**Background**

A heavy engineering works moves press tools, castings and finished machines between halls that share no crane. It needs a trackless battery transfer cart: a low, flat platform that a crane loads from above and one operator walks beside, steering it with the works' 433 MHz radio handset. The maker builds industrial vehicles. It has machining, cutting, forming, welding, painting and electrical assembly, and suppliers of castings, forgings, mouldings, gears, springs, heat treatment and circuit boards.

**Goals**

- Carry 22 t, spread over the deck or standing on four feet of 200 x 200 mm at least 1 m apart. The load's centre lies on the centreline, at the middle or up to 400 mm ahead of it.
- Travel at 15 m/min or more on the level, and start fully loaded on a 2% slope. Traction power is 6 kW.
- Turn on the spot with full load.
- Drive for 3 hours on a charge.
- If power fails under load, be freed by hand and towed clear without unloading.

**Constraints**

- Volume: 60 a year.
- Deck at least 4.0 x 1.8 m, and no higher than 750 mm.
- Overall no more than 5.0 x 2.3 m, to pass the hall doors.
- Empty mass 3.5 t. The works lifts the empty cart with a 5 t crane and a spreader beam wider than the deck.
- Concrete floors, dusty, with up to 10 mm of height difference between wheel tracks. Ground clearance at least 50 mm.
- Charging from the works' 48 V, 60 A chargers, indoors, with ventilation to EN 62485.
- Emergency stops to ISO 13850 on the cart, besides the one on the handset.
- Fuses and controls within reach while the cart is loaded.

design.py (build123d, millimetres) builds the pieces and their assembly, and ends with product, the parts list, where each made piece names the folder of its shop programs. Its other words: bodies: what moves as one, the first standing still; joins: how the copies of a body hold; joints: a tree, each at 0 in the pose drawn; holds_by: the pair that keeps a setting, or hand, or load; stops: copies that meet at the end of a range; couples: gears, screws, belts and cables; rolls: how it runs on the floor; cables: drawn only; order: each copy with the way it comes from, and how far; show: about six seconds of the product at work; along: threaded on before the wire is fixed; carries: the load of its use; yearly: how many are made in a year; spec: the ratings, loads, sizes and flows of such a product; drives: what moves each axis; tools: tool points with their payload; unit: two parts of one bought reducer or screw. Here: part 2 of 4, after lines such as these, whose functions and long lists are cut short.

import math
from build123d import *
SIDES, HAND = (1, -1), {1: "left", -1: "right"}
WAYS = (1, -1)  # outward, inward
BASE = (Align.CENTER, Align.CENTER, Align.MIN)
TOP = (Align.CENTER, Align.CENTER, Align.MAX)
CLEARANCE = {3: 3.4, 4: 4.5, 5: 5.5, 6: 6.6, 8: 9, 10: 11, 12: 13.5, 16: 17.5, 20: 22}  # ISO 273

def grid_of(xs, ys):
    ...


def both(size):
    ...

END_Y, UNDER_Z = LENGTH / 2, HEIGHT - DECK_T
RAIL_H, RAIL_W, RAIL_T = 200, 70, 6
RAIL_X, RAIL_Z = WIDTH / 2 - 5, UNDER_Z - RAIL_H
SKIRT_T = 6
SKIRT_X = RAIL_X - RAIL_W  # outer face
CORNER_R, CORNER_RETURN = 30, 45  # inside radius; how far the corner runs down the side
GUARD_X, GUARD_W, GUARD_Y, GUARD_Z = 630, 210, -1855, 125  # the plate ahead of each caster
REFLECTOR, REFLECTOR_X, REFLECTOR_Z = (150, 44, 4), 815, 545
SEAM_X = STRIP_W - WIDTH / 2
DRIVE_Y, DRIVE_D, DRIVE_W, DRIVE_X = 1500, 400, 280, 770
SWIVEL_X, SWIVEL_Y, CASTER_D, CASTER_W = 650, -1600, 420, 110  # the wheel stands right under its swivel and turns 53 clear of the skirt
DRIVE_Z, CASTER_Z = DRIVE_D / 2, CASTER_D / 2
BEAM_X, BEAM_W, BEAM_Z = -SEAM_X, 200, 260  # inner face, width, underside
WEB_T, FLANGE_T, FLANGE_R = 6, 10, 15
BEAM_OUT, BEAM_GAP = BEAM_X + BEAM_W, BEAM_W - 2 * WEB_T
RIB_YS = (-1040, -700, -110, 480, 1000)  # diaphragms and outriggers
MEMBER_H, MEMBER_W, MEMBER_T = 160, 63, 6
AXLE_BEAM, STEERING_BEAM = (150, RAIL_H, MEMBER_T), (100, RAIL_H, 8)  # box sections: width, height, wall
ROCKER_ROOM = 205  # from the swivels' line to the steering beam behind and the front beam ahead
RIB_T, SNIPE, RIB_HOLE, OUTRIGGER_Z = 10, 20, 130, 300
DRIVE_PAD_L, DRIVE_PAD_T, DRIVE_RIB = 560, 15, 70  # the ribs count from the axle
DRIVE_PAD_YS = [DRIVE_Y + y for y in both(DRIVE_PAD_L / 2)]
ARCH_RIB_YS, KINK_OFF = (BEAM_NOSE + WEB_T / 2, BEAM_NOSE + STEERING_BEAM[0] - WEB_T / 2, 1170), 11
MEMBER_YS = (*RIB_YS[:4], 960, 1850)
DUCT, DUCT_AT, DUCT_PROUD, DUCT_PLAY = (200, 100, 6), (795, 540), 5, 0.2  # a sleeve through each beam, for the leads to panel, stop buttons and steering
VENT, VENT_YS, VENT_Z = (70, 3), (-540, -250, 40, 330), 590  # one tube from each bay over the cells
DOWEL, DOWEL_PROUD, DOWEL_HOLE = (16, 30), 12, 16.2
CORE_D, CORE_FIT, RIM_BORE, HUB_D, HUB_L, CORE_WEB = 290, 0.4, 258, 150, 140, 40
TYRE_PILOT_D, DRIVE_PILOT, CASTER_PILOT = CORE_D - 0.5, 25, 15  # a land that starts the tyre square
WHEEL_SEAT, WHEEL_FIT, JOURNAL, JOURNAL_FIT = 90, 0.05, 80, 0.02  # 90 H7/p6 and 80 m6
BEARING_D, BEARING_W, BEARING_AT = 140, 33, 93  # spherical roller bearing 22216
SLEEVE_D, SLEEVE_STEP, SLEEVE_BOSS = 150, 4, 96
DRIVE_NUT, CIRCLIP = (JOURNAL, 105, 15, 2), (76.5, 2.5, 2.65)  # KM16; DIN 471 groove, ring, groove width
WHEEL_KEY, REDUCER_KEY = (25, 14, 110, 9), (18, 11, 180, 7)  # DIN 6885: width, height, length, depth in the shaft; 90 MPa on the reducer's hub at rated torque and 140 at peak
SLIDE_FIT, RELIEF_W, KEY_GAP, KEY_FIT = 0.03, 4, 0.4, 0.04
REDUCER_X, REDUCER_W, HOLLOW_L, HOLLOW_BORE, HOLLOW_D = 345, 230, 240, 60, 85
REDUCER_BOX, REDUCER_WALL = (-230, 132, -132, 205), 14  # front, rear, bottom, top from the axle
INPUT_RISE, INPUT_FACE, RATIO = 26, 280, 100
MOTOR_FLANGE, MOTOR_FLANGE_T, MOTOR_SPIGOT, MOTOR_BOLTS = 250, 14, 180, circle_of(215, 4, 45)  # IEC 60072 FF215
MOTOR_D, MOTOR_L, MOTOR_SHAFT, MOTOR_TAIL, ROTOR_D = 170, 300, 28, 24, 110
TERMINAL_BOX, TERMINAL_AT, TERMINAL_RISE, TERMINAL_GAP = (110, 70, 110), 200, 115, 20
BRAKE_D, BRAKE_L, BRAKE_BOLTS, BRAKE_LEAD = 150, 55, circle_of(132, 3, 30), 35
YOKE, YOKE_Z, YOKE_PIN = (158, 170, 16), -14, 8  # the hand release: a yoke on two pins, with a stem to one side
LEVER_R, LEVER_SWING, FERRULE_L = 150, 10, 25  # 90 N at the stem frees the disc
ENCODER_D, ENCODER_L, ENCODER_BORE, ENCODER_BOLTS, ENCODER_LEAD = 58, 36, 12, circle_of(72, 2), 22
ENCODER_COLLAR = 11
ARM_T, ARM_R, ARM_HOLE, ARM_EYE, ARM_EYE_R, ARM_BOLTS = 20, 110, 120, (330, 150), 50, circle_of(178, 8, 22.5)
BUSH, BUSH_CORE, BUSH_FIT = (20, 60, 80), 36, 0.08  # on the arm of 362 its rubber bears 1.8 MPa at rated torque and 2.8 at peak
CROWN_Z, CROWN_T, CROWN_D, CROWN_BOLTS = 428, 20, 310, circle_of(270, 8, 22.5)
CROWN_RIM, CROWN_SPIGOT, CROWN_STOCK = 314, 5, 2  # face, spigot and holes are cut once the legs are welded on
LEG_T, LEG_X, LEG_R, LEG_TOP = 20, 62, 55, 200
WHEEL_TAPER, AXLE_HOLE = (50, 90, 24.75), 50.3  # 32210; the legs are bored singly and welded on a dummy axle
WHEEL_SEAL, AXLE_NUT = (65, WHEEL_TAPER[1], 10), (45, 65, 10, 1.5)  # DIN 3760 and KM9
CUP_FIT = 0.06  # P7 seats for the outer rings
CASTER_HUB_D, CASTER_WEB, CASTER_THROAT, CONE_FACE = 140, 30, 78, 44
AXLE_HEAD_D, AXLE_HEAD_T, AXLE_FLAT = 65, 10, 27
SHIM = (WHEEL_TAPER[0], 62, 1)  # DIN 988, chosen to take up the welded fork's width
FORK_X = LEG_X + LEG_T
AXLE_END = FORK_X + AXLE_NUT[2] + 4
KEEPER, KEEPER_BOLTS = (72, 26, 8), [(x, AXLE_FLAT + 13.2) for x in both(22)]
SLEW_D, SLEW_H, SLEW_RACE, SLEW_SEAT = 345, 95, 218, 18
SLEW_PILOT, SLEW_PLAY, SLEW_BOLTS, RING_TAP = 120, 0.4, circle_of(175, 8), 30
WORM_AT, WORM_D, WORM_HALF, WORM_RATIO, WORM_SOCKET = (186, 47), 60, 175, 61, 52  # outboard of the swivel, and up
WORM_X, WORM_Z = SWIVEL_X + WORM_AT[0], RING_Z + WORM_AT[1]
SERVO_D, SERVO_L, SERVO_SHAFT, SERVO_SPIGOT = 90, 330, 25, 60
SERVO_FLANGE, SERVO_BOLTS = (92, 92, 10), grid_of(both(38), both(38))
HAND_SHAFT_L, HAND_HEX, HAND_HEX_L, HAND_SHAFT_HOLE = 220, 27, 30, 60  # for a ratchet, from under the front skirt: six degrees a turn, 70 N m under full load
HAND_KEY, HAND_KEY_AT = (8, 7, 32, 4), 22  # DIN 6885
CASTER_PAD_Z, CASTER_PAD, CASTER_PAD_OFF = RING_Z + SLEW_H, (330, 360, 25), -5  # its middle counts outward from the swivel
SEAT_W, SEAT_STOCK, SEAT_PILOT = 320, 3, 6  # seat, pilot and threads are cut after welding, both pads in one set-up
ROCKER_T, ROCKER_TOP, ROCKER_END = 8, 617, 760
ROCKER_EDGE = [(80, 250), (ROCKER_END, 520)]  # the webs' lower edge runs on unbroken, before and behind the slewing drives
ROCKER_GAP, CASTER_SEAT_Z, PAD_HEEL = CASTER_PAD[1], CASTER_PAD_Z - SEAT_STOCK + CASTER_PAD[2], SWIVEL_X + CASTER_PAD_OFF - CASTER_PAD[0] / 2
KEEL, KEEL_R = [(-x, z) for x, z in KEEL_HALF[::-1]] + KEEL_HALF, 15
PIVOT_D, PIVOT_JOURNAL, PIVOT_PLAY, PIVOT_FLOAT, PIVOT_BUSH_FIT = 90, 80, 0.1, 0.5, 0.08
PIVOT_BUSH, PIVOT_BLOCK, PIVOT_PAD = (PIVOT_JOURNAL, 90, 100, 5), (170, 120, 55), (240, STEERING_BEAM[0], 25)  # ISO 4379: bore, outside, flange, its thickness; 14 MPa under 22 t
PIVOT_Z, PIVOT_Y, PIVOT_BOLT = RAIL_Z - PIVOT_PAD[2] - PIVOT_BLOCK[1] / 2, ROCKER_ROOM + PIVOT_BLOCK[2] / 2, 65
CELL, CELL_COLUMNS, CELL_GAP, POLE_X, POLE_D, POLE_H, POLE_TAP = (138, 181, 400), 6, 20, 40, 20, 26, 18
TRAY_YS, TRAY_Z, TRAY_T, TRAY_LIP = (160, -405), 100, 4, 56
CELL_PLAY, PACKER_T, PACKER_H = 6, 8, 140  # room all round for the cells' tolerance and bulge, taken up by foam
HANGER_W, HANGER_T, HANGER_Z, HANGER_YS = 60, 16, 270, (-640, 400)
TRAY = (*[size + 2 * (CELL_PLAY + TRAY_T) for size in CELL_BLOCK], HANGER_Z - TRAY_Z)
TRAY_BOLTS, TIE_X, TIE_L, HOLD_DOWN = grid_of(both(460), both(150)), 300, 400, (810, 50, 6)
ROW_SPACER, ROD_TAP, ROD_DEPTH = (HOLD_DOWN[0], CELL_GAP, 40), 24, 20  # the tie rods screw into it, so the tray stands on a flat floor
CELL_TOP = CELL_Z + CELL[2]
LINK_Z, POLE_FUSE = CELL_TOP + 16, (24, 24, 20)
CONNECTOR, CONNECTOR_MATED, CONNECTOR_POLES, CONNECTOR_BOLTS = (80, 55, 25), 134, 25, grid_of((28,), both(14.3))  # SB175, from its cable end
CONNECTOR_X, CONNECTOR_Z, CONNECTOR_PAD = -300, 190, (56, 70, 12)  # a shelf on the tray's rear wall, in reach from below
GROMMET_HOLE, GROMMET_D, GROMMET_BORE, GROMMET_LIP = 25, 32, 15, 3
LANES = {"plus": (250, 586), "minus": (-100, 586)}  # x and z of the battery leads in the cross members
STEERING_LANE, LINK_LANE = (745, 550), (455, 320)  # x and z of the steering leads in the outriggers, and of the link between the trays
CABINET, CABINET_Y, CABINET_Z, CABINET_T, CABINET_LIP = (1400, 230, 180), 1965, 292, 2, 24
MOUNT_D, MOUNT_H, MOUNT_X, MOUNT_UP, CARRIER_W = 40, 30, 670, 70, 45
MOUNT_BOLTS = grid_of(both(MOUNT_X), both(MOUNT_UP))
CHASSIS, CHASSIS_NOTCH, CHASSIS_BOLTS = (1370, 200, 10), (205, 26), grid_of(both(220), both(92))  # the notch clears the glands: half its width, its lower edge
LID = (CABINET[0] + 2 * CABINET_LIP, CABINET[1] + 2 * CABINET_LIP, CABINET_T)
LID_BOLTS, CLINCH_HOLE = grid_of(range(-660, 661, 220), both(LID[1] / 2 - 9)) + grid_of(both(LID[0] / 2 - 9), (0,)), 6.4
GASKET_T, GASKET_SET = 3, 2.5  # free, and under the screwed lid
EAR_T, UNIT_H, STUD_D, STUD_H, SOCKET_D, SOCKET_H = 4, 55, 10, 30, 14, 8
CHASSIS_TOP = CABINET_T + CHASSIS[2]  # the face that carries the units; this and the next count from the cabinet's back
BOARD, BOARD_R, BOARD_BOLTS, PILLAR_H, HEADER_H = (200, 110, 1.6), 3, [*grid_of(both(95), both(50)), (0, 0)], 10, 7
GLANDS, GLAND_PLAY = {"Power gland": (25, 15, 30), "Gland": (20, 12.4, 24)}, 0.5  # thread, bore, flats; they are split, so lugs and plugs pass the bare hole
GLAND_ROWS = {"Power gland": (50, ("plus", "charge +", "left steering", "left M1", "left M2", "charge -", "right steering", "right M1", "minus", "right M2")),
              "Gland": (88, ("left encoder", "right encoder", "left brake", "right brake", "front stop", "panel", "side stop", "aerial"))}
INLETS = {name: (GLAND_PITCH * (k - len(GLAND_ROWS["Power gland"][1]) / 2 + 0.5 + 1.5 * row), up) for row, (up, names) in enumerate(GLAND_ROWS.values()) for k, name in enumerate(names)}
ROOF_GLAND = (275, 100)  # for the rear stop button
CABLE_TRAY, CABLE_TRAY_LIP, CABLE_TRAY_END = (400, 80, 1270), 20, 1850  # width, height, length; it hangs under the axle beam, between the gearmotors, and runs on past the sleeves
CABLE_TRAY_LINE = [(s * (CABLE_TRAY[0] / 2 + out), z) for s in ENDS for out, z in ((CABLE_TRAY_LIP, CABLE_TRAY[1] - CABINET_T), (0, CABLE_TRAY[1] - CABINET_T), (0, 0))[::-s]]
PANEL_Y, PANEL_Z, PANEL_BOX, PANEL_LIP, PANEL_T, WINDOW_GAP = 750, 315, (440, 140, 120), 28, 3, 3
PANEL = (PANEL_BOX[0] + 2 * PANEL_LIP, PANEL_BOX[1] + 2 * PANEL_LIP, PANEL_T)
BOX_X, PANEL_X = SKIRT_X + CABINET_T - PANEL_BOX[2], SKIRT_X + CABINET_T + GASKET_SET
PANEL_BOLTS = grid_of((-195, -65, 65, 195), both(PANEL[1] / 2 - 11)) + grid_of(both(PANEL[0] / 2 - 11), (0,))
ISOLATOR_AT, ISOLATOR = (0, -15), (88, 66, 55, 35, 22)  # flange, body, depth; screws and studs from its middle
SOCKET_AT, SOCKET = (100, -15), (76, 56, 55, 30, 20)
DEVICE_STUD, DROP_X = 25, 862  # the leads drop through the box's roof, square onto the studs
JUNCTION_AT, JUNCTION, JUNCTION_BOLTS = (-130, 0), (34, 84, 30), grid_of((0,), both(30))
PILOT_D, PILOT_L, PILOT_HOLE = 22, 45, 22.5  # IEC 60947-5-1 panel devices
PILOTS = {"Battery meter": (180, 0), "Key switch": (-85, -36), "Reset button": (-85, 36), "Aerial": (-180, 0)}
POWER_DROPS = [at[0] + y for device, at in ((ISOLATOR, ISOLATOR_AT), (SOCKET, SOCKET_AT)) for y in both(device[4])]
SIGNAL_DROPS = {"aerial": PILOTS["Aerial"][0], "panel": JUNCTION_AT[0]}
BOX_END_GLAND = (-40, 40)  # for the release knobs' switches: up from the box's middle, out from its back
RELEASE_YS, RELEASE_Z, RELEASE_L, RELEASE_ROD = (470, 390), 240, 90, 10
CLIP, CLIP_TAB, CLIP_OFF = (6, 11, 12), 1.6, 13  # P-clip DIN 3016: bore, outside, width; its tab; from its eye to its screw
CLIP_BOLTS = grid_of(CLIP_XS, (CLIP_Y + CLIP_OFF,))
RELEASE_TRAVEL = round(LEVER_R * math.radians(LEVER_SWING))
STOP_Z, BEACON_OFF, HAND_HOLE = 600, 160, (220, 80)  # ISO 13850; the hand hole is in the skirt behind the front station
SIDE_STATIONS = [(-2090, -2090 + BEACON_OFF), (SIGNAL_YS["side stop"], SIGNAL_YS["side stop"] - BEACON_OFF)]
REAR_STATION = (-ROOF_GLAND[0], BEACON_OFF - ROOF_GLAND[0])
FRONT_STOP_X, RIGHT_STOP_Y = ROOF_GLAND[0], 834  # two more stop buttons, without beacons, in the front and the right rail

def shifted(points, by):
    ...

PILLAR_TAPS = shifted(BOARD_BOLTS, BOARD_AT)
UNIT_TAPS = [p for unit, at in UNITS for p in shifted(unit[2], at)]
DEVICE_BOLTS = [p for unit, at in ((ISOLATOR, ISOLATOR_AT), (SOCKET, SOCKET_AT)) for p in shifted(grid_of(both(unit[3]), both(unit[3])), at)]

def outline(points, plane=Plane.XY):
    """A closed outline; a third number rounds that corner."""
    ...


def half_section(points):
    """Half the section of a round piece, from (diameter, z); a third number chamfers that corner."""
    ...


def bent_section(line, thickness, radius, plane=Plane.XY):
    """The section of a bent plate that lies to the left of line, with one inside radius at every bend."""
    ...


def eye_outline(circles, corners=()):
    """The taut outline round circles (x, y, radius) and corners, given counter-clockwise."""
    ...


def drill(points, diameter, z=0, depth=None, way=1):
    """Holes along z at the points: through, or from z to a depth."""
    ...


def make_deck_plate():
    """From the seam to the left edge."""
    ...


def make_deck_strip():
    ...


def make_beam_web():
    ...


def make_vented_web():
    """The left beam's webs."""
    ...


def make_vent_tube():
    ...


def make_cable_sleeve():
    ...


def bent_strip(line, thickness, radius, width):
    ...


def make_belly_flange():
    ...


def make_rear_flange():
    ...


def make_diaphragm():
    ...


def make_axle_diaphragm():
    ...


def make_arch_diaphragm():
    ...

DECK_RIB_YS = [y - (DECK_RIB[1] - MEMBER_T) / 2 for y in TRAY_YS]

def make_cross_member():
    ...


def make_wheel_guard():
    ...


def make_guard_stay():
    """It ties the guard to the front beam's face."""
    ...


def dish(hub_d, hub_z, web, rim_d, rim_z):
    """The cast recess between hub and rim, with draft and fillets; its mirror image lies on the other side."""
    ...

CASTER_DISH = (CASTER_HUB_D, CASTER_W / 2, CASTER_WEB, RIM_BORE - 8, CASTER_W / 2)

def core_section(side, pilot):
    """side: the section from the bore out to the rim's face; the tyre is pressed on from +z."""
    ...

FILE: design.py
def make_torque_arm():
    with BuildPart() as part:
        extrude(eye_outline([(0, 0, ARM_R), (*ARM_EYE, ARM_EYE_R)]), ARM_T, dir=(0, 0, 1))
        drill([ARM_EYE], BUSH[1] - BUSH_FIT)
        chamfer(part.edges().filter_by(GeomType.CIRCLE).filter_by(lambda e: abs(e.radius - BUSH[1] / 2) < BUSH_FIT).sort_by(Axis.Z)[-1], 1)
        drill([(0, 0)], ARM_HOLE)
        drill(ARM_BOLTS, CLEARANCE[12])
    return part.part


# ---- Rocking beam
def make_rocker_web():
    half = [*ROCKER_EDGE, (ROCKER_END, ROCKER_TOP)]
    with BuildPart() as part:
        extrude(outline(half + [(-x, z) for x, z in half[::-1]]), ROCKER_T, dir=(0, 0, 1))
        drill([(0, PIVOT_Z)], PIVOT_D + DUCT_PLAY)
    return part.part


def make_rocker_top():
    return flat_plate((2 * ROCKER_END, ROCKER_GAP, WEB_T), 0)


def make_rocker_keel():
    return bent_strip(KEEL, WEB_T, KEEL_R, ROCKER_GAP)


def make_rocker_rib():
    """Its sniped corners also vent the beam."""
    x, top = ROCKER_GAP / 2, ROCKER_TOP - WEB_T
    half = [(x, CASTER_SEAT_Z), (x, top - ROCKER_T), (x - ROCKER_T, top)]
    with BuildPart() as part:
        extrude(outline(half + [(-x, z) for x, z in half[::-1]]), ROCKER_T, dir=(0, 0, 1))
    return part.part


def make_caster_pad():
    """About the swivel; the slewing drive's seat is milled into its underside."""
    with BuildPart() as part:
        with Locations((CASTER_PAD_OFF, 0)):
            Box(*CASTER_PAD, align=BASE)
            chamfer(part.edges().filter_by(Axis.Z).group_by(Axis.X)[-1], PAD_HEEL + CASTER_PAD[0] - ROCKER_END)  # clear of the worm's flanges
            Box(CASTER_PAD[0], SEAT_W, SEAT_STOCK, align=BASE, mode=Mode.SUBTRACT)
        drill([(0, 0)], SLEW_PILOT + SLEW_PLAY, z=SEAT_STOCK, depth=SEAT_PILOT)
        drill(SLEW_BOLTS, 16)
    return part.part


PIVOT_SHOULDER, PIVOT_END = ROCKER_ROOM - PIVOT_BUSH[3] - PIVOT_FLOAT, ROCKER_ROOM + PIVOT_BLOCK[2] + 3


def make_pivot_shaft():
    journal = PIVOT_JOURNAL - PIVOT_PLAY
    half = [(PIVOT_D, PIVOT_SHOULDER), (journal, PIVOT_SHOULDER), (journal, PIVOT_END, 2), (0, PIVOT_END)]
    return turned(half + [(d, -z, *c) for d, z, *c in half[::-1]])


PIVOT_BORE = PIVOT_BUSH[1] - PIVOT_BUSH_FIT


def make_pivot_block():
    """The bush goes in from the top face."""
    with BuildPart() as part:
        Box(*PIVOT_BLOCK, align=BASE)
        drill([(0, 0)], PIVOT_BORE)
        chamfer(part.edges().filter_by(GeomType.CIRCLE).sort_by(Axis.Z)[-1], 1)
        with Locations(*[(x, 0, PIVOT_BLOCK[2] / 2) for x in both(PIVOT_BOLT)]):
            Cylinder(CLEARANCE[16] / 2, PIVOT_BLOCK[1], rotation=(90, 0, 0), mode=Mode.SUBTRACT)
    return part.part


def make_hand_shaft():
    """It is keyed into the worm's free end."""
    width, height, length, depth = HAND_KEY
    d = SERVO_SHAFT - SLIDE_FIT
    with BuildPart() as part:
        revolve(half_section([(0, 0), (d, 0, 1), (d, HAND_SHAFT_L - HAND_HEX_L), (0, HAND_SHAFT_L - HAND_HEX_L)]), Axis.Z)
        with BuildSketch(Plane.XY.offset(HAND_SHAFT_L)):
            RegularPolygon(HAND_HEX / 2, 6, major_radius=False)
        extrude(amount=-HAND_HEX_L)
        with BuildSketch(Plane.YZ.offset(SERVO_SHAFT / 2 - depth)):
            with Locations((0, HAND_KEY_AT)):
                SlotOverall(length, width - KEY_FIT, rotation=90)
        extrude(amount=height, mode=Mode.SUBTRACT)
    return part.part


# ---- Caster
def make_fork_crown():
    with BuildPart() as part:
        revolve(half_section([(0, 0), (CROWN_RIM, 0), (CROWN_RIM, CROWN_T - CROWN_SPIGOT), (CROWN_D, CROWN_T - CROWN_SPIGOT), (CROWN_D, CROWN_T), (0, CROWN_T)]), Axis.Z)
        drill(CROWN_BOLTS, CLEARANCE[16])
    return part.part


def make_fork_leg():
    top = CROWN_Z - CASTER_Z
    with BuildPart() as part:
        extrude(eye_outline([(0, 0, LEG_R)], [(LEG_TOP / 2, top), (-LEG_TOP / 2, top)]), LEG_T, dir=(0, 0, 1))
        drill([(0, 0)], AXLE_HOLE)
        drill(KEEPER_BOLTS, 8)
    return part.part


def make_caster_core():
    face, cup, seat = CASTER_W / 2, CONE_FACE - WHEEL_TAPER[2], WHEEL_TAPER[1] - CUP_FIT
    with BuildPart() as part:
        revolve(core_section([(CASTER_THROAT, cup), (seat, cup), (seat, face, 1)], CASTER_PILOT), Axis.Z)
        for sketch in (dish(*CASTER_DISH), dish(*CASTER_DISH).mirror(Plane.XY)):
            revolve(sketch, Axis.Z, mode=Mode.SUBTRACT)
    return part.part


def make_caster_axle():
    shank, thread, head = WHEEL_TAPER[0] - SLIDE_FIT, AXLE_NUT[0], -FORK_X - AXLE_HEAD_T
    with BuildPart() as part:
        revolve(half_section([(0, head), (AXLE_HEAD_D, head, 1), (AXLE_HEAD_D, -FORK_X), (shank, -FORK_X), (shank, FORK_X - RELIEF_W, 1), (thread - 2.4, FORK_X - RELIEF_W), (thread - 2.4, FORK_X), (thread, FORK_X),
                              (thread, AXLE_END, 1.2), (0, AXLE_END)]), Axis.Z)
        with Locations((0, AXLE_FLAT, head)):
            Box(AXLE_HEAD_D, AXLE_HEAD_D, AXLE_HEAD_T, align=(Align.CENTER, Align.MIN, Align.MIN), mode=Mode.SUBTRACT)
    return part.part


def make_axle_spacer():
    with BuildPart() as part:
        revolve(half_section([(WHEEL_TAPER[0], CONE_FACE), (WHEEL_SEAL[0], CONE_FACE, 1), (WHEEL_SEAL[0], LEG_X - SHIM[2], 0.5), (WHEEL_TAPER[0], LEG_X - SHIM[2], 1)]), Axis.Z)
    return part.part


def flat_plate(size, radius, *holes):
    """A rectangle with round corners and sets of holes: (points, diameter)."""
    with BuildPart() as part:
        with BuildSketch():
            RectangleRounded(size[0], size[1], radius) if radius else Rectangle(size[0], size[1])
        extrude(amount=size[2])
        for points, diameter in holes:
            drill(points, diameter)
    return part.part


def make_keeper():
    return flat_plate(KEEPER, 3, ([(x, 0) for x, _ in KEEPER_BOLTS], CLEARANCE[8]))


# ---- Battery trays, cabinet and panel
CORNER_GAP = 0.3  # between the walls of a folded box


def lip_ear(x, run, lip, t):
    """Where lips meet, each runs on to a mitre: (out, along) from the end of its bend."""
    return [(x + t, run - t - CORNER_GAP), (x + t, run + t - CORNER_GAP), (x + lip, run + lip - CORNER_GAP)]


def folded_box(size, t, lips):
    """A box folded from one sheet, bend radius t. lips: the flanges turned out at the top of the walls across x and across y."""
    # The corner seams, reliefs and mitres are welded shut and dressed; the beads are left off
    with BuildPart() as part:
        Box(size[0] - 4 * t, size[1] - 4 * t, t, align=BASE)
        for quarter in range(4):
            x, run, lip, z = size[quarter % 2] / 2, size[1 - quarter % 2] / 2, lips[quarter % 2], size[2] - t
            plane = Plane.XZ.rotated((0, 0, 90 * quarter))
            with BuildSketch(plane):  # the bend; it stops short of the corner, as a relief
                with Locations((x - 2 * t, 2 * t)):
                    Circle(2 * t)
                    Circle(t, mode=Mode.SUBTRACT)
                    Rectangle(2 * t, 2 * t, align=(Align.MIN, Align.MAX), mode=Mode.INTERSECT)
            extrude(amount=run - 2 * t, both=True)
            wall = [(x, 2 * t), (x, z), (x + lip, z)] if lip else [(x, 2 * t), (x, size[2])]
            extrude(bent_section(wall, t, t, plane), run - t - CORNER_GAP, both=True)
            if all(lips):
                ear = lip_ear(x, run, lip, t)[1:]
                extrude(outline([(out, -along) for out, along in ear] + ear[::-1], Plane.XY.rotated((0, 0, 90 * quarter)).offset(z)), t, dir=(0, 0, 1))
    return part.part


def make_battery_tray():
    with BuildPart() as part:
        add(folded_box(TRAY, TRAY_T, (TRAY_LIP, 0)))
        drill(TRAY_BOLTS, CLEARANCE[12])
    return part.part


def make_connector_pad():
    return flat_plate(CONNECTOR_PAD, 0, ([(0, y) for _, y in CONNECTOR_BOLTS], 6))


def make_hold_down_bar():
    return flat_plate(HOLD_DOWN, 0, (grid_of(both(TIE_X), (0,)), CLEARANCE[10]))


def make_row_spacer():
    with BuildPart() as part:
        Box(*ROW_SPACER, align=BASE)
        drill(grid_of(both(TIE_X), (0,)), 10, z=ROW_SPACER[2], depth=ROD_TAP, way=-1)
    return part.part


CARRIER = (2 * (RAIL_Z - CABINET_Z), CARRIER_W, HANGER_T)
CARRIER_TAPS = grid_of(both(MOUNT_UP), (0,))


def make_carrier_bar():
    return flat_plate(CARRIER, 0, (CARRIER_TAPS, 8))


CLIP_HOLES = [(x, CABLE_TRAY_END - y) for x, y in CLIP_BOLTS]


def make_cable_tray():
    with BuildPart() as part:
        add(bent_strip(CABLE_TRAY_LINE, CABINET_T, CABINET_T, CABLE_TRAY[2]))
        with Locations(*[(x, 0, z) for x, z in CLIP_HOLES]):
            Cylinder(CLEARANCE[5] / 2, 2 * CABINET_T, rotation=(90, 0, 0), mode=Mode.SUBTRACT)
    return part.part


CABINET_GLANDS = {kind: [Plane((*INLETS[name], 0), x_dir=(1, 0, 0), z_dir=(0, 0, -1)) for name in names] for kind, (_, names) in GLAND_ROWS.items()}
CABINET_GLANDS["Gland"].append(Plane((ROOF_GLAND[0], CABINET[1] / 2, ROOF_GLAND[1]), x_dir=(0, 0, 1), z_dir=(0, 1, 0)))
BOX_GLANDS = {name: [Plane((y, PANEL_BOX[1] / 2, DROP_X - BOX_X), x_dir=(0, 0, 1), z_dir=(0, 1, 0)) for y in ys] for name, ys in zip(GLANDS, (POWER_DROPS, SIGNAL_DROPS.values()))}
BOX_GLANDS["Gland"].append(Plane((-PANEL_BOX[0] / 2, *BOX_END_GLAND), x_dir=(0, 0, 1), z_dir=(-1, 0, 0)))


def gland_holes(places):
    for name, planes in places.items():
        with Locations(*planes):
            Cylinder((GLANDS[name][0] + GLAND_PLAY) / 2, CABINET_T, align=TOP, mode=Mode.SUBTRACT)


def make_cabinet():
    with BuildPart() as part:
        add(folded_box(CABINET, CABINET_T, (CABINET_LIP, CABINET_LIP)))
        drill(MOUNT_BOLTS, CLEARANCE[8])
        drill(CHASSIS_BOLTS, CLEARANCE[5])
        drill(LID_BOLTS, CLINCH_HOLE)
        gland_holes(CABINET_GLANDS)
    return part.part


def make_cabinet_lid():
    return flat_plate(LID, 5, (LID_BOLTS, CLEARANCE[6]))


def make_mounting_plate():
    with BuildPart() as part:
        add(flat_plate(CHASSIS, 5, (MOUNT_BOLTS, CLEARANCE[8]), (CHASSIS_BOLTS + UNIT_TAPS, 5), (PILLAR_TAPS, 3)))
        with BuildSketch():
            with Locations((0, CHASSIS_NOTCH[1])):
                RectangleRounded(2 * CHASSIS_NOTCH[0], CHASSIS[1], 5, align=(Align.CENTER, Align.MIN))
        extrude(amount=CHASSIS[2], mode=Mode.SUBTRACT)
    return part.part


def make_relay_board():
    return flat_plate(BOARD, BOARD_R, (BOARD_BOLTS, 3.2))


def make_panel_box():
    with BuildPart() as part:
        add(folded_box(PANEL_BOX, CABINET_T, (PANEL_LIP, PANEL_LIP)))
        drill(PANEL_BOLTS, CLEARANCE[6] + 1)
        gland_holes(BOX_GLANDS)
    return part.part


def make_panel():
    return flat_plate(PANEL, 6, (PANEL_BOLTS, CLEARANCE[6]), (PILOTS.values(), PILOT_HOLE), ([ISOLATOR_AT], ISOLATOR[1] + 1), ([SOCKET_AT], SOCKET[1] + 1), (DEVICE_BOLTS, CLINCH_HOLE), (shifted(JUNCTION_BOLTS, JUNCTION_AT), CLEARANCE[5]))


# ---- Bought parts, to their catalogue sizes
def turned(points):
    with BuildPart() as part:
        revolve(half_section(points), Axis.Z)
    return part.part


def make_ring(bore, outside, height):
    return turned([(bore, 0), (outside, 0), (outside, height), (bore, height)])


def make_cap_screw(d, length, button=False):
    """ISO 4762, or ISO 7380 with a button head."""
    head, key = {3: (5.5, 2.5), 4: (7, 3), 5: (8.5, 4), 6: (10, 5), 8: (13, 6), 10: (16, 8), 12: (18, 10), 16: (24, 14), 20: (30, 17)}[d]
    high = 0.55 * d if button else d
    top = [(1.75 * d, 0), (1.75 * d, 0.1 * d), (1.4 * d, 0.35 * d), (0.9 * d, high)] if button else [(head, 0), (head, high, d / 10)]
    with BuildPart() as part:
        revolve(half_section([(0, -length), (d, -length, min(0.6, 0.12 * d)), (d, 0), *top, (0, high)]), Axis.Z)
        with BuildSketch(Plane.XY.offset(high)):
            RegularPolygon((key - button) / 2, 6, major_radius=False)
        extrude(amount=-0.55 * high, mode=Mode.SUBTRACT)
    return part.part


def make_dowel():
    """ISO 2338."""
    return turned([(0, 0), (DOWEL[0], 0, 1.6), (*DOWEL, 1.6), (0, DOWEL[1])])


def make_clinch_nut():
    return turned([(5, -0.9), (CLINCH_HOLE, -0.9), (CLINCH_HOLE, 0), (8.7, 0), (8.7, 2), (5, 2)])


def make_hex_nut(bore, flats, height):
    with BuildPart() as part:
        with BuildSketch():
            RegularPolygon(flats / 2, 6, major_radius=False)
            Circle(bore / 2, mode=Mode.SUBTRACT)
        extrude(amount=height)
    return part.part


def make_insert_nut():
    """ISO 7040 M5."""
    with BuildPart() as part:
        add(make_hex_nut(5, 8, 4.7))
        revolve(half_section([(5, 4.7), (7.5, 4.7), (7.5, 6.2, 0.5), (5, 6.2)]), Axis.Z)
    return part.part


def make_lock_nut(bore, outside, height, _pitch):
    with BuildPart() as part:
        revolve(half_section([(bore, 0), (outside, 0, 2), (outside, height, 1), (bore, height)]), Axis.Z)
        with PolarLocations(outside / 2, 4):
            Box(6, 7, height, align=BASE, mode=Mode.SUBTRACT)
    return part.part


def make_lip_seal(bore, outside, height):
    """The open side faces -z; the lip's edge lies near the middle."""
    edge = height / 3
    return turned([(bore + 3, 0), (bore + 5, 0), (bore + 7, height - 3), (outside - 5, height - 3), (outside - 5, 0), (outside, 0), (outside, height), (bore + 2, height), (bore + 2, edge + 3), (bore, edge + 2), (bore, edge)])


def make_spherical_rings():
    """Inner ring with its rollers, and outer ring."""
    w, edge, crown = BEARING_W, BEARING_D - 18, BEARING_D - 14
    return (turned([(JOURNAL, 0, 1), (SLEEVE_BOSS, 0), (SLEEVE_BOSS, 2), (edge - 4, 2), (edge - 0.1, 5), (crown - 0.1, w / 2), (edge - 0.1, w - 5), (edge - 4, w - 2), (SLEEVE_BOSS, w - 2), (SLEEVE_BOSS, w), (JOURNAL, w, 1)]),
            turned([(edge, 0), (BEARING_D, 0, 1), (BEARING_D, w, 1), (edge, w), (edge, w - 5), (crown, w / 2), (edge, 5)]))


def make_taper_rings(bore, outside, width):
    """Cone with its rollers, and cup; the cup's back is on z = 0, the cone's at the width."""
    small, large, cup = outside - 16, outside - 6, width - 5
    return (turned([(bore, 2), (small + 1, 2), (large - 0.1, cup), (large - 4, width - 2), (bore + 16, width - 2), (bore + 16, width), (bore, width, 1)]),
            turned([(small, 0), (outside, 0, 1), (outside, cup), (large, cup)]))


WORM_PLANE = Plane((0, *WORM_AT), x_dir=(0, 1, 0), z_dir=(1, 0, 0))
RING_ROOM, RING_TOP, WORM_FLANK, WORM_JOURNAL = CROWN_D + 10, SLEW_H - 20, 110, 40


def raceway(diameter):
    """The balls between the two rings, as a ridge."""
    return [(diameter, WORM_AT[1] - 8), (diameter - 14, WORM_AT[1]), (diameter, WORM_AT[1] + 8)]


def make_slewing_case():
    """Housing and fixed ring; the worm takes its motor at either end."""
    with BuildPart() as part:
        with Locations(WORM_PLANE):
            Cylinder(SERVO_D / 2, 2 * WORM_HALF)
            with Locations(*[(0, 0, z) for z in both(WORM_HALF - 6)]):
                Box(*SERVO_FLANGE[:2], 12)
        drill([(0, 0)], RING_ROOM)
        revolve(half_section([(SLEW_PILOT - 20, SLEW_SEAT), (SLEW_RACE, SLEW_SEAT), *raceway(SLEW_RACE), (SLEW_RACE, RING_TOP), (RING_ROOM, RING_TOP), (RING_ROOM, 8), (SLEW_D, 8, 2), (SLEW_D, SLEW_H - 8, 2),
                              (CROWN_D, SLEW_H - 8), (CROWN_D, SLEW_H), (SLEW_PILOT, SLEW_H), (SLEW_PILOT, SLEW_H + 5, 1), (SLEW_PILOT - 20, SLEW_H + 5)]), Axis.Z)
        drill(SLEW_BOLTS, CLEARANCE[16])
        with Locations(WORM_PLANE):
            Cylinder(WORM_D / 2 + 1, 2 * WORM_FLANK, mode=Mode.SUBTRACT)
            drill([(0, 0)], WORM_JOURNAL + 0.06)
            for way in WAYS:
                drill([(0, 0)], SERVO_SPIGOT + 0.04, z=way * WORM_HALF, depth=5, way=-way)
                drill(SERVO_BOLTS, 6, z=way * WORM_HALF, depth=12, way=-way)
    return part.part


def make_slewing_ring():
    """The worm wheel, with a recess that centres the fork."""
    bore, recess, top = SLEW_RACE + 0.06, CROWN_D + SLEW_PLAY, RING_TOP - 0.1
    with BuildPart() as part:
        revolve(half_section([(bore, 0), (recess, 0), (recess, -3, 1), (RING_ROOM - 1, -3), (RING_ROOM - 1, 10), (CROWN_D, 10), (CROWN_D, top), (bore, top), *raceway(bore)[::-1]]), Axis.Z)
        drill(CROWN_BOLTS, 16, depth=RING_TAP)
    return part.part


def make_slewing_worm():
    end, flank, floor = WORM_HALF - 6, WORM_FLANK - 0.1, WORM_HALF - WORM_SOCKET
    half = [(WORM_D, flank), (WORM_JOURNAL, flank), (WORM_JOURNAL, end), (SERVO_SHAFT, end, 1), (SERVO_SHAFT, floor), (0, floor)]
    with BuildPart() as part:
        revolve(half_section(half + [(d, -z, *c) for d, z, *c in half[::-1]]), Axis.Z)
        with Locations(*[(0, 0, z) for z in both((end + floor) / 2)]):
            Box(SERVO_SHAFT / 2 + 3.3, 8, end - floor, align=(Align.MIN, Align.CENTER, Align.CENTER), mode=Mode.SUBTRACT)
    return part.part


def make_steering_motor():
    """Planetary stages, motor and driver in one case."""
    with BuildPart() as part:
        Box(*SERVO_FLANGE, align=TOP)
        drill([(0, 0)], SERVO_SPIGOT)
        revolve(half_section([(30.06, 4), (SERVO_SPIGOT, 4, 1), (SERVO_SPIGOT, 0), (SERVO_D, 0), (SERVO_D, -120), (SERVO_D - 6, -120), (SERVO_D - 6, -126), (SERVO_D, -126), (SERVO_D, -SERVO_L, 3), (0, -SERVO_L),
                              (0, -60.1), (62, -60.1), (62, -29.9), (30.06, -29.9)]), Axis.Z)
        with Locations((0, 0, -SERVO_L)):
            Cylinder(11, 2 * SOCKET_H)
        drill(SERVO_BOLTS, CLEARANCE[6])
    return part.part


def make_steering_shaft():
    seat = SERVO_SHAFT - SLIDE_FIT
    with BuildPart() as part:
        revolve(half_section([(0, 50), (seat, 50, 1), (seat, 5), (30, 5), (30, -30), (60, -30), (60, -60), (0, -60)]), Axis.Z)
        with Locations((SERVO_SHAFT / 2, 0, 28)):  # key
            Box(6, 8, 36)
    return part.part


def make_pivot_bush():
    bore, outside, flange, t = PIVOT_BUSH
    return turned([(bore, 0), (outside, 0, 1), (outside, PIVOT_BLOCK[2]), (flange, PIVOT_BLOCK[2]), (flange, PIVOT_BLOCK[2] + t), (bore, PIVOT_BLOCK[2] + t, 1)])


def make_tyre(diameter, width):
    z = width / 2
    bore = CORE_D + CORE_FIT - 0.08  # sold at 290; tread and steel band are drawn as one, stretched over the core
    return turned([(bore, -z), (CORE_D + 24, -z), (diameter - 6, 2 - z), (diameter, 5 - z), (diameter, z - 5), (diameter - 6, z - 2), (CORE_D + 24, z), (bore, z)])


def make_key(width, height, length, _depth):
    with BuildPart() as part:
        with BuildSketch(Plane.YZ):
            SlotOverall(length, width, rotation=90)
        extrude(amount=height)
    return part.part

def make_circlip():
    with BuildPart() as part:
        with BuildSketch():
            with Locations((1.5, 0)):
                Circle(CIRCLIP[0] / 2 + 6)
            Circle(CIRCLIP[0] / 2, mode=Mode.SUBTRACT)
            Rectangle(JOURNAL, 8, align=(Align.MAX, Align.CENTER), mode=Mode.SUBTRACT)
        extrude(amount=CIRCLIP[1])
    return part.part


def make_grease_nipple():
    with BuildPart() as part:
        revolve(half_section([(2, -6), (10, -6), (10, 0), (5, 0), (5, 9), (6.5, 10.5), (4, 13), (2, 13)]), Axis.Z)
        with BuildSketch():
            RegularPolygon(5.5, 6, major_radius=False)
            Circle(1, mode=Mode.SUBTRACT)
        extrude(amount=4)
    return part.part


def make_reflector():
    with BuildPart() as part:
        with BuildSketch():
            RectangleRounded(*REFLECTOR[:2], 3)
        extrude(amount=REFLECTOR[2])
        chamfer(part.faces().sort_by(Axis.Z)[-1].edges(), 1)
    return part.part


INPUT_PLANE = Plane((-INPUT_FACE, INPUT_RISE, 0), x_dir=(0, 0, -1), z_dir=(1, 0, 0))  # the motor's flange, in the reducer
INPUT_D, TAP_DEPTH = 50, 20


def make_reducer_case():
    x0, x1, y0, y1 = REDUCER_BOX
    with BuildPart() as part:
        for wall, half, mode in ((0, REDUCER_W / 2 - 5, Mode.ADD), (REDUCER_WALL, REDUCER_W / 2 - 25, Mode.SUBTRACT)):
            extrude(outline([(x0 + wall, y0 + 40 + wall, 30), (x0 / 2, y0 + wall, 30), (x1 - wall, y0 + wall, 70), (x1 - wall, y1 - wall, 70), (x0 + wall, y1 - wall, 30)]), half, both=True, mode=mode)
        for side in SIDES:
            with Locations((0, 0, side * (REDUCER_W / 2 - 5))):
                Cylinder(ARM_R - 5, 10)
            drill(ARM_BOLTS, 12, z=side * REDUCER_W / 2, depth=TAP_DEPTH, way=-side)
        with Locations((x0 / 2, y1, 0)):  # oil filler
            Cylinder(12, 16, rotation=(90, 0, 0))
        with Locations(INPUT_PLANE):
            Cylinder(MOTOR_FLANGE / 2, TAP_DEPTH, align=BASE)
            Cylinder(MOTOR_D / 2 - 5, INPUT_FACE + x0, align=BASE)
            Cylinder(MOTOR_SPIGOT / 2, 5, align=BASE, mode=Mode.SUBTRACT)
            Cylinder(INPUT_D / 2 + 0.03, INPUT_FACE + x0 + 2 * REDUCER_WALL, align=BASE, mode=Mode.SUBTRACT)
            drill(MOTOR_BOLTS, 12, depth=TAP_DEPTH)
        drill([(0, 0)], HOLLOW_D + 0.06)
    return part.part


def make_reducer_output():
    z, gear = HOLLOW_L / 2, REDUCER_W / 2 - 25.1
    with BuildPart() as part:
        revolve(half_section([(HOLLOW_BORE, -z, 1), (HOLLOW_D, -z), (HOLLOW_D, -gear), (100, -gear), (100, 24), (200, 24), (210, 60), (110, 65), (110, gear), (HOLLOW_D, gear), (HOLLOW_D, z), (HOLLOW_BORE, z, 1)]), Axis.Z)
        Box(HOLLOW_BORE / 2 + REDUCER_KEY[1] - REDUCER_KEY[3] + KEY_GAP, REDUCER_KEY[0], HOLLOW_L, align=(Align.MIN, Align.CENTER, Align.CENTER), mode=Mode.SUBTRACT)
    return part.part


def make_reducer_input():
    inside = INPUT_FACE + REDUCER_BOX[0] + REDUCER_WALL + 0.1
    with BuildPart() as part:
        revolve(half_section([(MOTOR_SHAFT, 8, 1), (INPUT_D, 8), (INPUT_D, inside), (70, inside), (70, inside + 30), (30, inside + 30), (30, 170), (46, 170), (46, 215), (0, 215), (0, 62), (MOTOR_SHAFT, 62)]), Axis.Z)
        Box(MOTOR_SHAFT / 2 + 3.3, 8, 62, align=(Align.MIN, Align.CENTER, Align.MIN), mode=Mode.SUBTRACT)
    return part.part


def make_motor_stator():
    with BuildPart() as part:
        revolve(half_section([(30.06, 4), (MOTOR_SPIGOT, 4, 1), (MOTOR_SPIGOT, 0), (MOTOR_FLANGE, 0), (MOTOR_FLANGE, -MOTOR_FLANGE_T, 1), (MOTOR_D, -MOTOR_FLANGE_T), (MOTOR_D, -MOTOR_L, 4), (30.06, -MOTOR_L),
                              (30.06, 40 - MOTOR_L), (ROTOR_D + 2, 40 - MOTOR_L), (ROTOR_D + 2, -40), (30.06, -40)]), Axis.Z)
        with Locations((0, 0, -MOTOR_L / 2)):
            with PolarLocations(MOTOR_D / 2, 20):  # cooling ribs
                Box(14, 5, MOTOR_L - 80)
        with Locations((0, TERMINAL_RISE, -TERMINAL_AT)):
            Box(*TERMINAL_BOX)
            with Locations(*[(0, TERMINAL_BOX[1] / 2, z) for z in both(TERMINAL_GAP)]):
                Cylinder(11, 2 * SOCKET_H, rotation=(90, 0, 0))
        drill(MOTOR_BOLTS, CLEARANCE[12], depth=MOTOR_FLANGE_T, way=-1)
        drill(BRAKE_BOLTS, 8, z=-MOTOR_L, depth=TAP_DEPTH)
    return part.part


def make_motor_rotor():
    drive_end, brake_end = MOTOR_SHAFT + JOURNAL_FIT, MOTOR_TAIL + JOURNAL_FIT
    tail, end = -MOTOR_L - BRAKE_L + 5, -MOTOR_L - BRAKE_L - ENCODER_L - ENCODER_COLLAR
    with BuildPart() as part:
        revolve(half_section([(0, 60), (drive_end, 60, 1), (drive_end, 0), (30, 0), (30, -40.1), (44, -40.1), (44, -55), (ROTOR_D, -55), (ROTOR_D, 90 - MOTOR_L), (70, 90 - MOTOR_L), (70, 50 - MOTOR_L), (44, 50 - MOTOR_L),
                              (44, 40.1 - MOTOR_L), (30, 40.1 - MOTOR_L), (30, -MOTOR_L), (brake_end, -MOTOR_L), (brake_end, tail, 1), (ENCODER_BORE, tail), (ENCODER_BORE, end, 0.5), (0, end)]), Axis.Z)
        for radius, z, length in ((MOTOR_SHAFT / 2, 33, 46), (MOTOR_TAIL / 2, -MOTOR_L - 12, 18)):  # keys
            with Locations((radius, 0, z)):
                Box(6, 8, length)
    return part.part


def make_brake_body():
    with BuildPart() as part:
        revolve(half_section([(60, 0), (BRAKE_D, 0), (BRAKE_D, -BRAKE_L, 2), (MOTOR_TAIL + 8, -BRAKE_L), (MOTOR_TAIL + 8, -26), (60, -26), (60, -18.2), (118, -18.2), (118, -5.8), (60, -5.8)]), Axis.Z)
        with Locations((0, BRAKE_D / 2, -BRAKE_LEAD)):
            Cylinder(SOCKET_D / 2, 2 * SOCKET_H, rotation=(90, 0, 0))
        with Locations(*[(0, y, YOKE_Z) for y in both(BRAKE_D / 2)]):  # the yoke's pins
            Cylinder(YOKE_PIN / 2, YOKE[1] - BRAKE_D, rotation=(90, 0, 0))
        with Locations((5 - BRAKE_D / 2, 0, -BRAKE_L)):  # bracket and ferrule for the Bowden cable
            Box(LEVER_R + 20 - BRAKE_D / 2, 24, 6, align=(Align.MAX, Align.CENTER, Align.MIN))
        with Locations((-LEVER_R, 0, -BRAKE_L)):
            Cylinder(6, FERRULE_L, align=TOP)
        drill([(-LEVER_R, 0)], 6.5)
        drill(BRAKE_BOLTS, CLEARANCE[8])
        drill(ENCODER_BOLTS, 4, z=-BRAKE_L, depth=10)
    return part.part


def make_brake_lever():
    """About its pins; the cable's nipple sits in the stem."""
    bore, outside, width = YOKE
    with BuildPart() as part:
        with BuildSketch():
            Circle(outside / 2)
            Circle(bore / 2, mode=Mode.SUBTRACT)
            with Locations((YOKE_PIN, 0)):
                Rectangle(outside, 2 * outside, align=(Align.MIN, Align.CENTER), mode=Mode.SUBTRACT)
        extrude(amount=width / 2, both=True)
        with Locations((-outside / 2 + 2, 0)):
            Box(LEVER_R + 10 - outside / 2, 14, 8, align=(Align.MAX, Align.CENTER, Align.CENTER))
        Cylinder(YOKE_PIN / 2 + 0.05, 2 * outside, rotation=(90, 0, 0), mode=Mode.SUBTRACT)
    return part.part


COLLAR_Z = -70  # the rod's collar runs in a chamber of the sleeve, where ratchet and switch lie


def make_release_sleeve():
    bore, chamber, top = RELEASE_ROD + 0.1, RELEASE_ROD + 4.4, COLLAR_Z + 6 + RELEASE_TRAVEL
    return turned([(bore, -RELEASE_L), (PILOT_D - 2, -RELEASE_L), (PILOT_D - 2, -16), (PILOT_D, -16), (PILOT_D, 0), (29, 0), (29, 8, 1), (bore, 8), (bore, top), (chamber, top), (chamber, COLLAR_Z), (bore, COLLAR_Z)])


def make_release_knob():
    d, collar = RELEASE_ROD, RELEASE_ROD + 4
    return turned([(0, -RELEASE_L), (d, -RELEASE_L), (d, COLLAR_Z), (collar, COLLAR_Z), (collar, COLLAR_Z + 6), (d, COLLAR_Z + 6), (d, 26), (40, 30), (40, 42, 3), (14, 42), (14, 46), (0, 46)])


def make_brake_disc():
    with BuildPart() as part:
        revolve(half_section([(MOTOR_TAIL, -2), (50, -2), (50, -6), (115, -6), (115, -18), (50, -18), (50, -22), (MOTOR_TAIL, -22)]), Axis.Z)
        Box(MOTOR_TAIL / 2 + 3.3, 8, BRAKE_L, align=(Align.MIN, Align.CENTER, Align.MAX), mode=Mode.SUBTRACT)
    return part.part


def make_encoder_body():
    with BuildPart() as part:
        revolve(half_section([(20.06, 0), (ENCODER_D + 26, 0), (ENCODER_D + 26, -3), (ENCODER_D, -3), (ENCODER_D, -ENCODER_L, 2), (20.06, -ENCODER_L), (20.06, -14.1), (46, -14.1), (46, -11.9), (20.06, -11.9)]), Axis.Z)
        with Locations((0, ENCODER_D / 2, -ENCODER_LEAD)):
            Cylinder(SOCKET_D / 2, 2 * SOCKET_H, rotation=(90, 0, 0))
        drill(ENCODER_BOLTS, CLEARANCE[4])
    return part.part


def make_encoder_hub():
    end = -ENCODER_L - ENCODER_COLLAR
    with BuildPart() as part:
        revolve(half_section([(ENCODER_BORE, -1), (20, -1), (20, -12), (44, -12), (44, -14), (20, -14), (20, -ENCODER_L - 1), (24, -ENCODER_L - 1), (24, end), (ENCODER_BORE, end)]), Axis.Z)
        with Locations(Plane((12, 0, end + 5), z_dir=(1, 0, 0))):
            Cylinder(2, 12, align=TOP, mode=Mode.SUBTRACT)
    return part.part


def make_torque_bush():
    bore, outside, length = BUSH
    z = length / 2
    return turned([(bore + 0.2, -z), (BUSH_CORE, -z), (BUSH_CORE, 3 - z), (outside, 3 - z, 1), (outside, z - 3, 1), (BUSH_CORE, z - 3), (BUSH_CORE, z), (bore + 0.2, z)])


def make_cell():
    """The plus pole is at +x."""
    with BuildPart() as part:
        with BuildSketch():
            RectangleRounded(*CELL[:2], 5)
        extrude(amount=CELL[2])
        chamfer(part.faces().sort_by(Axis.Z)[0].edges(), TRAY_T)
        with Locations(*[(x, 0, CELL[2]) for x in both(POLE_X)]):
            Cylinder(POLE_D / 2, POLE_H, align=BASE)
        with Locations((0, 0, CELL[2])):  # safety valve
            Cylinder(14, 5, align=BASE)
        drill(grid_of(both(POLE_X), (0,)), 8, z=CELL[2] + POLE_H, depth=POLE_TAP, way=-1)
    return part.part


def make_pole_fuse():
    return flat_plate(POLE_FUSE, 2, ([(0, 0)], CLEARANCE[8]))


def make_packer(length):
    return flat_plate((length - 2 * SNIPE, PACKER_H, PACKER_T), 0)


def make_connector():
    """One half; its cables enter at x = 0, and its nose overlaps the other half's."""
    length, width, height = CONNECTOR
    lap = 2 * length - CONNECTOR_MATED
    with BuildPart() as part:
        extrude(outline([(0, -height / 2), (length, -height / 2), (length, 0), (length - lap, 0), (length - lap, height / 2), (0, height / 2)], Plane.XZ), width / 2, both=True)
        drill(CONNECTOR_BOLTS, CLEARANCE[6])
    return part.part


def make_gasket(size, lip, holes):
    """Sealing strip round the lips of a box."""
    with BuildPart() as part:
        add(flat_plate((*size[:2], GASKET_T), 5, (holes, CLEARANCE[6])))
        Box(size[0] - 2 * (lip - CABINET_T), size[1] - 2 * (lip - CABINET_T), GASKET_T, align=BASE, mode=Mode.SUBTRACT)
    return part.part


def make_grommet():
    z = MEMBER_T / 2
    return turned([(GROMMET_BORE, -z - GROMMET_LIP), (GROMMET_HOLE - 2, -z - GROMMET_LIP), (GROMMET_HOLE + 2, -z), (GROMMET_HOLE, -z), (GROMMET_HOLE, z), (GROMMET_D, z), (GROMMET_D, z + GROMMET_LIP, 1.5), (GROMMET_BORE, z + GROMMET_LIP)])


def make_cable_clip():
    """About its screw; it hangs under z = 0, with its eye along x."""
    bore, outside, width = CLIP
    with BuildPart() as part:
        with BuildSketch(Plane.YZ):
            with Locations((-CLIP_OFF, 0)):
                Rectangle(CLIP_OFF + width / 2, CLIP_TAB, align=(Align.MIN, Align.MAX))
            with Locations((-CLIP_OFF, -outside / 2)):
                Circle(outside / 2)
                Circle(bore / 2, mode=Mode.SUBTRACT)
        extrude(amount=width / 2, both=True)
        drill([(0, 0)], CLEARANCE[5])
    return part.part


def make_gland(d, bore, flats):
    with BuildPart() as part:
        revolve(half_section([(bore, -10), (d, -10, 0.5), (d, 8), (d + 3, 8), (d + 3, 26, 3), (bore, 26)]), Axis.Z)
        with BuildSketch():
            RegularPolygon(flats / 2, 6, major_radius=False)
            Circle(bore / 2, mode=Mode.SUBTRACT)
        extrude(amount=6)
    return part.part


def make_rubber_mount():
    return turned([(8, 0), (MOUNT_D, 0), (MOUNT_D, 3), (MOUNT_D - 4, MOUNT_H / 2), (MOUNT_D, MOUNT_H - 3), (MOUNT_D, MOUNT_H), (8, MOUNT_H), (8, MOUNT_H + 18, 0.6), (0, MOUNT_H + 18), (0, 10), (8, 10)])


def make_pillar():
    with BuildPart() as part:
        with BuildSketch():
            RegularPolygon(2.75, 6, major_radius=False)
        extrude(amount=PILLAR_H)
        Cylinder(1.5, 6, align=TOP)
        drill([(0, 0)], 3, z=PILLAR_H, depth=7, way=-1)
    return part.part


def make_unit(length, width, screws, studs, sockets):
    """A cased electrical unit on a foot plate, with studs and keyed sockets on top."""
    with BuildPart() as part:
        Box(max(length, *(2 * x + 14 for x, _ in screws)), max(width, *(2 * y + 14 for _, y in screws)), EAR_T, align=BASE)
        with BuildSketch():
            RectangleRounded(length, width, 4)
        extrude(amount=UNIT_H)
        for places, diameter, height in ((studs, STUD_D, STUD_H), (sockets, SOCKET_D, SOCKET_H)):
            for x, y in places.values():
                with Locations((x, y, UNIT_H)):
                    Cylinder(diameter / 2, height, align=BASE)
        drill(screws, CLEARANCE[5])
    return part.part


def make_pilot(head):
    """A 22 mm panel device; head: its outline in front of the panel, (diameter, z)."""
    return turned([(0, -PILOT_L), (PILOT_D - 2, -PILOT_L), (PILOT_D - 2, -16), (PILOT_D, -16), (PILOT_D, 0), *head, (0, head[-1][1])])


def make_key_switch():
    with BuildPart() as part:
        add(make_pilot([(29, 0), (29, 10, 1), (20, 10), (20, 16)]))
        with BuildSketch(Plane.XZ):
            with Locations((0, 26)):
                RectangleRounded(20, 24, 6)
        extrude(amount=1.25, both=True)
    return part.part


def flanged_device(flange, body, depth, screws, studs):
    with BuildPart() as part:
        with BuildSketch():
            RectangleRounded(flange, flange, 6)
        extrude(amount=5)
        Cylinder(body / 2, depth, align=TOP)
        Cylinder(body / 2, 20, align=BASE)
        with Locations(*[(x, 0, -depth) for x in both(studs)]):
            Cylinder(STUD_D / 2, DEVICE_STUD, align=TOP)
        drill(grid_of(both(screws), both(screws)), CLEARANCE[5])
    return part.part


def make_isolator():
    with BuildPart() as part:
        add(flanged_device(*ISOLATOR))
        with BuildSketch(Plane.XY.offset(20)):
            SlotOverall(ISOLATOR[1] - 2, 16, rotation=90)
        extrude(amount=18)
    return part.part


def make_junction_block():
    with BuildPart() as part:
        Box(*JUNCTION, align=TOP)
        drill(JUNCTION_BOLTS, 5, depth=15, way=-1)
    return part.part


# ---- Places
def lengthwise(side, x, thickness):
    """A plate drawn in (y, z) whose inner face is x from the middle."""
    return Location(Plane.YZ.offset(x if side > 0 else -x - thickness))


def crosswise(side, x, y, thickness, z=0):
    """A plate drawn outward from x and up from z, centred on y."""
    return Location(Plane((side * x, y + side * thickness / 2, z), x_dir=(side, 0, 0), z_dir=(0, -side, 0)))


def flared(side, y):
    """A flare, with its outer face running from the skirt's end to the corner."""
    end = math.copysign(1, y)
    along = Vector(side * RAIL_W, end * (END_Y - CORNER_RETURN) - y).normalized()
    plane = Plane((side * SKIRT_X, y, 0), x_dir=along, z_dir=(along.Y, -along.X, 0))
    return Location(plane.offset(-SKIRT_T) if side == end else plane)


def outward(side, x, y, z):
    """Local z points to that side of the cart, local y up."""
    return Location(Plane((side * x, y, z), x_dir=(0, side, 0), z_dir=(side, 0, 0)))


def on_axle(side, at=0, way=1):
    """On the drive axle, so far outward of the wheel's middle; way -1 turns the piece to face inward."""
    return outward(side * way, way * (DRIVE_X + at), DRIVE_Y, DRIVE_Z)


def on_motor(side, at=0):
    return Location(Plane((side * REDUCER_X, DRIVE_Y - INPUT_FACE + at, DRIVE_Z + INPUT_RISE), x_dir=(-1, 0, 0), z_dir=(0, 1, 0)))


def on_unit(side, z):
    """At a drive unit, with local x pointing outward from the cart's middle."""
    return Pos(0, DRIVE_Y, z) * Rot(0, 0, 90 - 90 * side)


def on_swivel(side, z):
    return Pos(side * SWIVEL_X, SWIVEL_Y, z)


def on_servo(side, at=0):
    """On the worm, at its rear flange; local z points forward."""
    return Location(Plane((side * WORM_X, SWIVEL_Y + WORM_HALF - at, WORM_Z), x_dir=(1, 0, 0), z_dir=(0, -1, 0)))


def on_rocker(y, thickness):
    """A plate drawn in (x, z), centred so far behind the swivels."""
    return crosswise(1, 0, SWIVEL_Y + y, thickness)


def on_pivot(end, at=0):
    """On the rocker's axis, so far toward that end; local z points back at the rocker, local y up."""
    return Location(Plane((0, SWIVEL_Y + end * at, PIVOT_Z), x_dir=(end, 0, 0), z_dir=(0, -end, 0)))


def on_corner(side, end, low, high):
    """A bent strip that stands at a corner between two heights."""
    return Location(Plane((side * RAIL_X, end * END_Y, high if side == end else low), x_dir=(side, 0, 0), z_dir=(0, 0, -side * end)))


def on_release(side):
    return outward(1, SKIRT_X, RELEASE_YS[SIDES.index(side)], RELEASE_Z)


def on_caster(side, way, at=0):
    """On a caster's axle, facing way."""
    return Pos(side * SWIVEL_X, 0, 0) * outward(way, at, SWIVEL_Y, CASTER_Z)


def on_member(y, height=MEMBER_H):
    return Pos(0, y - MEMBER_T / 2, UNDER_Z - height / 2) * Rot(-90, 0, 0)


CABINET_PLANE = Plane((0, CABINET_Y, CABINET_Z), x_dir=(-1, 0, 0), z_dir=(0, 1, 0))


def in_cabinet(at=(0, 0), depth=CHASSIS_TOP):
    return Location(CABINET_PLANE) * Pos(*at, depth)


def on_tray(y, along=0, up=0):
    """On a tray's shelf, from the cable end of its socket."""
    return Pos(CONNECTOR_X + along, y + (TRAY[1] + CONNECTOR_PAD[1]) / 2, CONNECTOR_Z + up)


def on_panel(at, z=0):
    return outward(1, PANEL_X + PANEL_T + z, PANEL_Y + at[0], PANEL_Z + at[1])


def on_rails(k):
    """The stop buttons (0) or the beacons (1): front left, side, rear."""
    return [*[outward(1, RAIL_X, station[k], STOP_Z) for station in SIDE_STATIONS], Pos(REAR_STATION[k], END_Y, STOP_Z) * Rot(-90, 0, 0)]


def lone_stops():
    """The stop buttons without a beacon: front, right."""
    return [Pos(FRONT_STOP_X, -END_Y, STOP_Z) * Rot(90, 0, 0), outward(-1, RAIL_X, RIGHT_STOP_Y, STOP_Z)]


def pole(row, column, sign, z=LINK_Z):
    y, way = CELL_ROWS[row]
    return (CELL_XS[column] + sign * way * POLE_X, y, z)


FLIP = Rot(180, 0, 0)
CELL_XS = [(k - (CELL_COLUMNS - 1) / 2) * CELL[0] for k in range(CELL_COLUMNS)]
CELL_ROWS = [(y - way * (CELL[1] + CELL_GAP) / 2, way) for y in TRAY_YS for way in (-1, 1)]  # from the rear; way: where the plus poles point
FUSE_POLES = [pole(row, 0, 1, CELL_TOP + POLE_H) for row in (0, 2)]
ON_BOX = outward(1, BOX_X, PANEL_Y, PANEL_Z)
GLAND_PLACES = {name: [in_cabinet(depth=0) * Location(p) for p in CABINET_GLANDS[name]] + [ON_BOX * Location(p) for p in BOX_GLANDS[name]] for name in GLANDS}
STEERING_BEAM_OFF = ROCKER_ROOM + STEERING_BEAM[0] / 2
# Each grommet: the wall that it sits in, and its place
GROMMETS = [*[(wall, (LANES[lane][0], y, LANES[lane][1])) for wall, y, lane in (("Cross member-3", MEMBER_YS[2], "minus"), ("Deck rib-1", DECK_RIB_YS[0], "minus"), ("Cross member-4", MEMBER_YS[3], "minus"), ("Cross member-4", MEMBER_YS[3], "plus"))],
            *[(f"Outrigger-{SIDES.index(s) * len(RIB_YS) + k + 1}", (s * STEERING_LANE[0], RIB_YS[k], STEERING_LANE[1])) for s in SIDES for k in (1, 2, 3)]]

if __name__ == "__main__":
    spherical_inner, spherical_outer = make_spherical_rings()
    wheel_cone, wheel_cup = make_taper_rings(*WHEEL_TAPER)
    web, vented_web = make_beam_web(), make_vented_web()

    def copies(piece, places):
        return [place * piece for place in places]

    def pair(piece, place):
        return copies(piece, map(place, SIDES))

    def gland_nuts(name):
        d, _, flats = GLANDS[name]
        return copies(make_hex_nut(d, flats, 6), [p * Pos(0, 0, -CABINET_T) * FLIP for p in GLAND_PLACES[name]])

    assembly = Compound(children=[
        Pos(SEAM_X, 0, UNDER_Z) * make_deck_plate(),  # Deck plate-1
        Pos(SEAM_X, 0, UNDER_Z) * make_deck_strip(),  # Deck strip-1
        lengthwise(1, BEAM_X, WEB_T) * vented_web,  # Left inner web-1
        lengthwise(1, BEAM_OUT - WEB_T, WEB_T) * vented_web,  # Left outer web-1
        lengthwise(-1, BEAM_X, WEB_T) * web,  # Inner web-1
        lengthwise(-1, BEAM_OUT - WEB_T, WEB_T) * web,  # Outer web-1
        *copies(make_vent_tube(), [Pos(BEAM_X + BEAM_W / 2, y, VENT_Z) for y in VENT_YS]),  # Vent tube
        *pair(make_cable_sleeve(), lambda s: Pos(s * (BEAM_X + BEAM_W / 2), *DUCT_AT)),  # Cable sleeve
        *pair(make_belly_flange(), lambda s: lengthwise(s, BEAM_X + WEB_T, BEAM_GAP)),  # Belly flange
        *pair(make_rear_flange(), lambda s: Pos(s * (BEAM_X + BEAM_W / 2), DRIVE_PAD_YS[1], RAIL_Z)),  # Rear flange
        *pair(make_wheel_guard(), lambda s: crosswise(s, GUARD_X - GUARD_W / 2, GUARD_Y, RIB_T)),  # Wheel guard
        *pair(make_guard_stay(), lambda s: Pos(0, GUARD_Y - RIB_T / 2, RAIL_Z) * lengthwise(s, GUARD_X - RIB_T / 2, RIB_T)),  # Guard stay
        *copies(make_diaphragm(), [crosswise(s, BEAM_X + WEB_T, y, WEB_T) for s in SIDES for y in RIB_YS]),  # Diaphragm
        *copies(make_axle_diaphragm(), [crosswise(s, BEAM_X + WEB_T, DRIVE_Y + y, WEB_T) for s in SIDES for y in both(DRIVE_RIB)]),  # Axle diaphragm
        *copies(make_arch_diaphragm(), [crosswise(s, BEAM_X + WEB_T, y, WEB_T) for s in SIDES for y in ARCH_RIB_YS]),  # Arch diaphragm
        *copies(make_cross_member(), map(on_member, MEMBER_YS)),  # Cross member
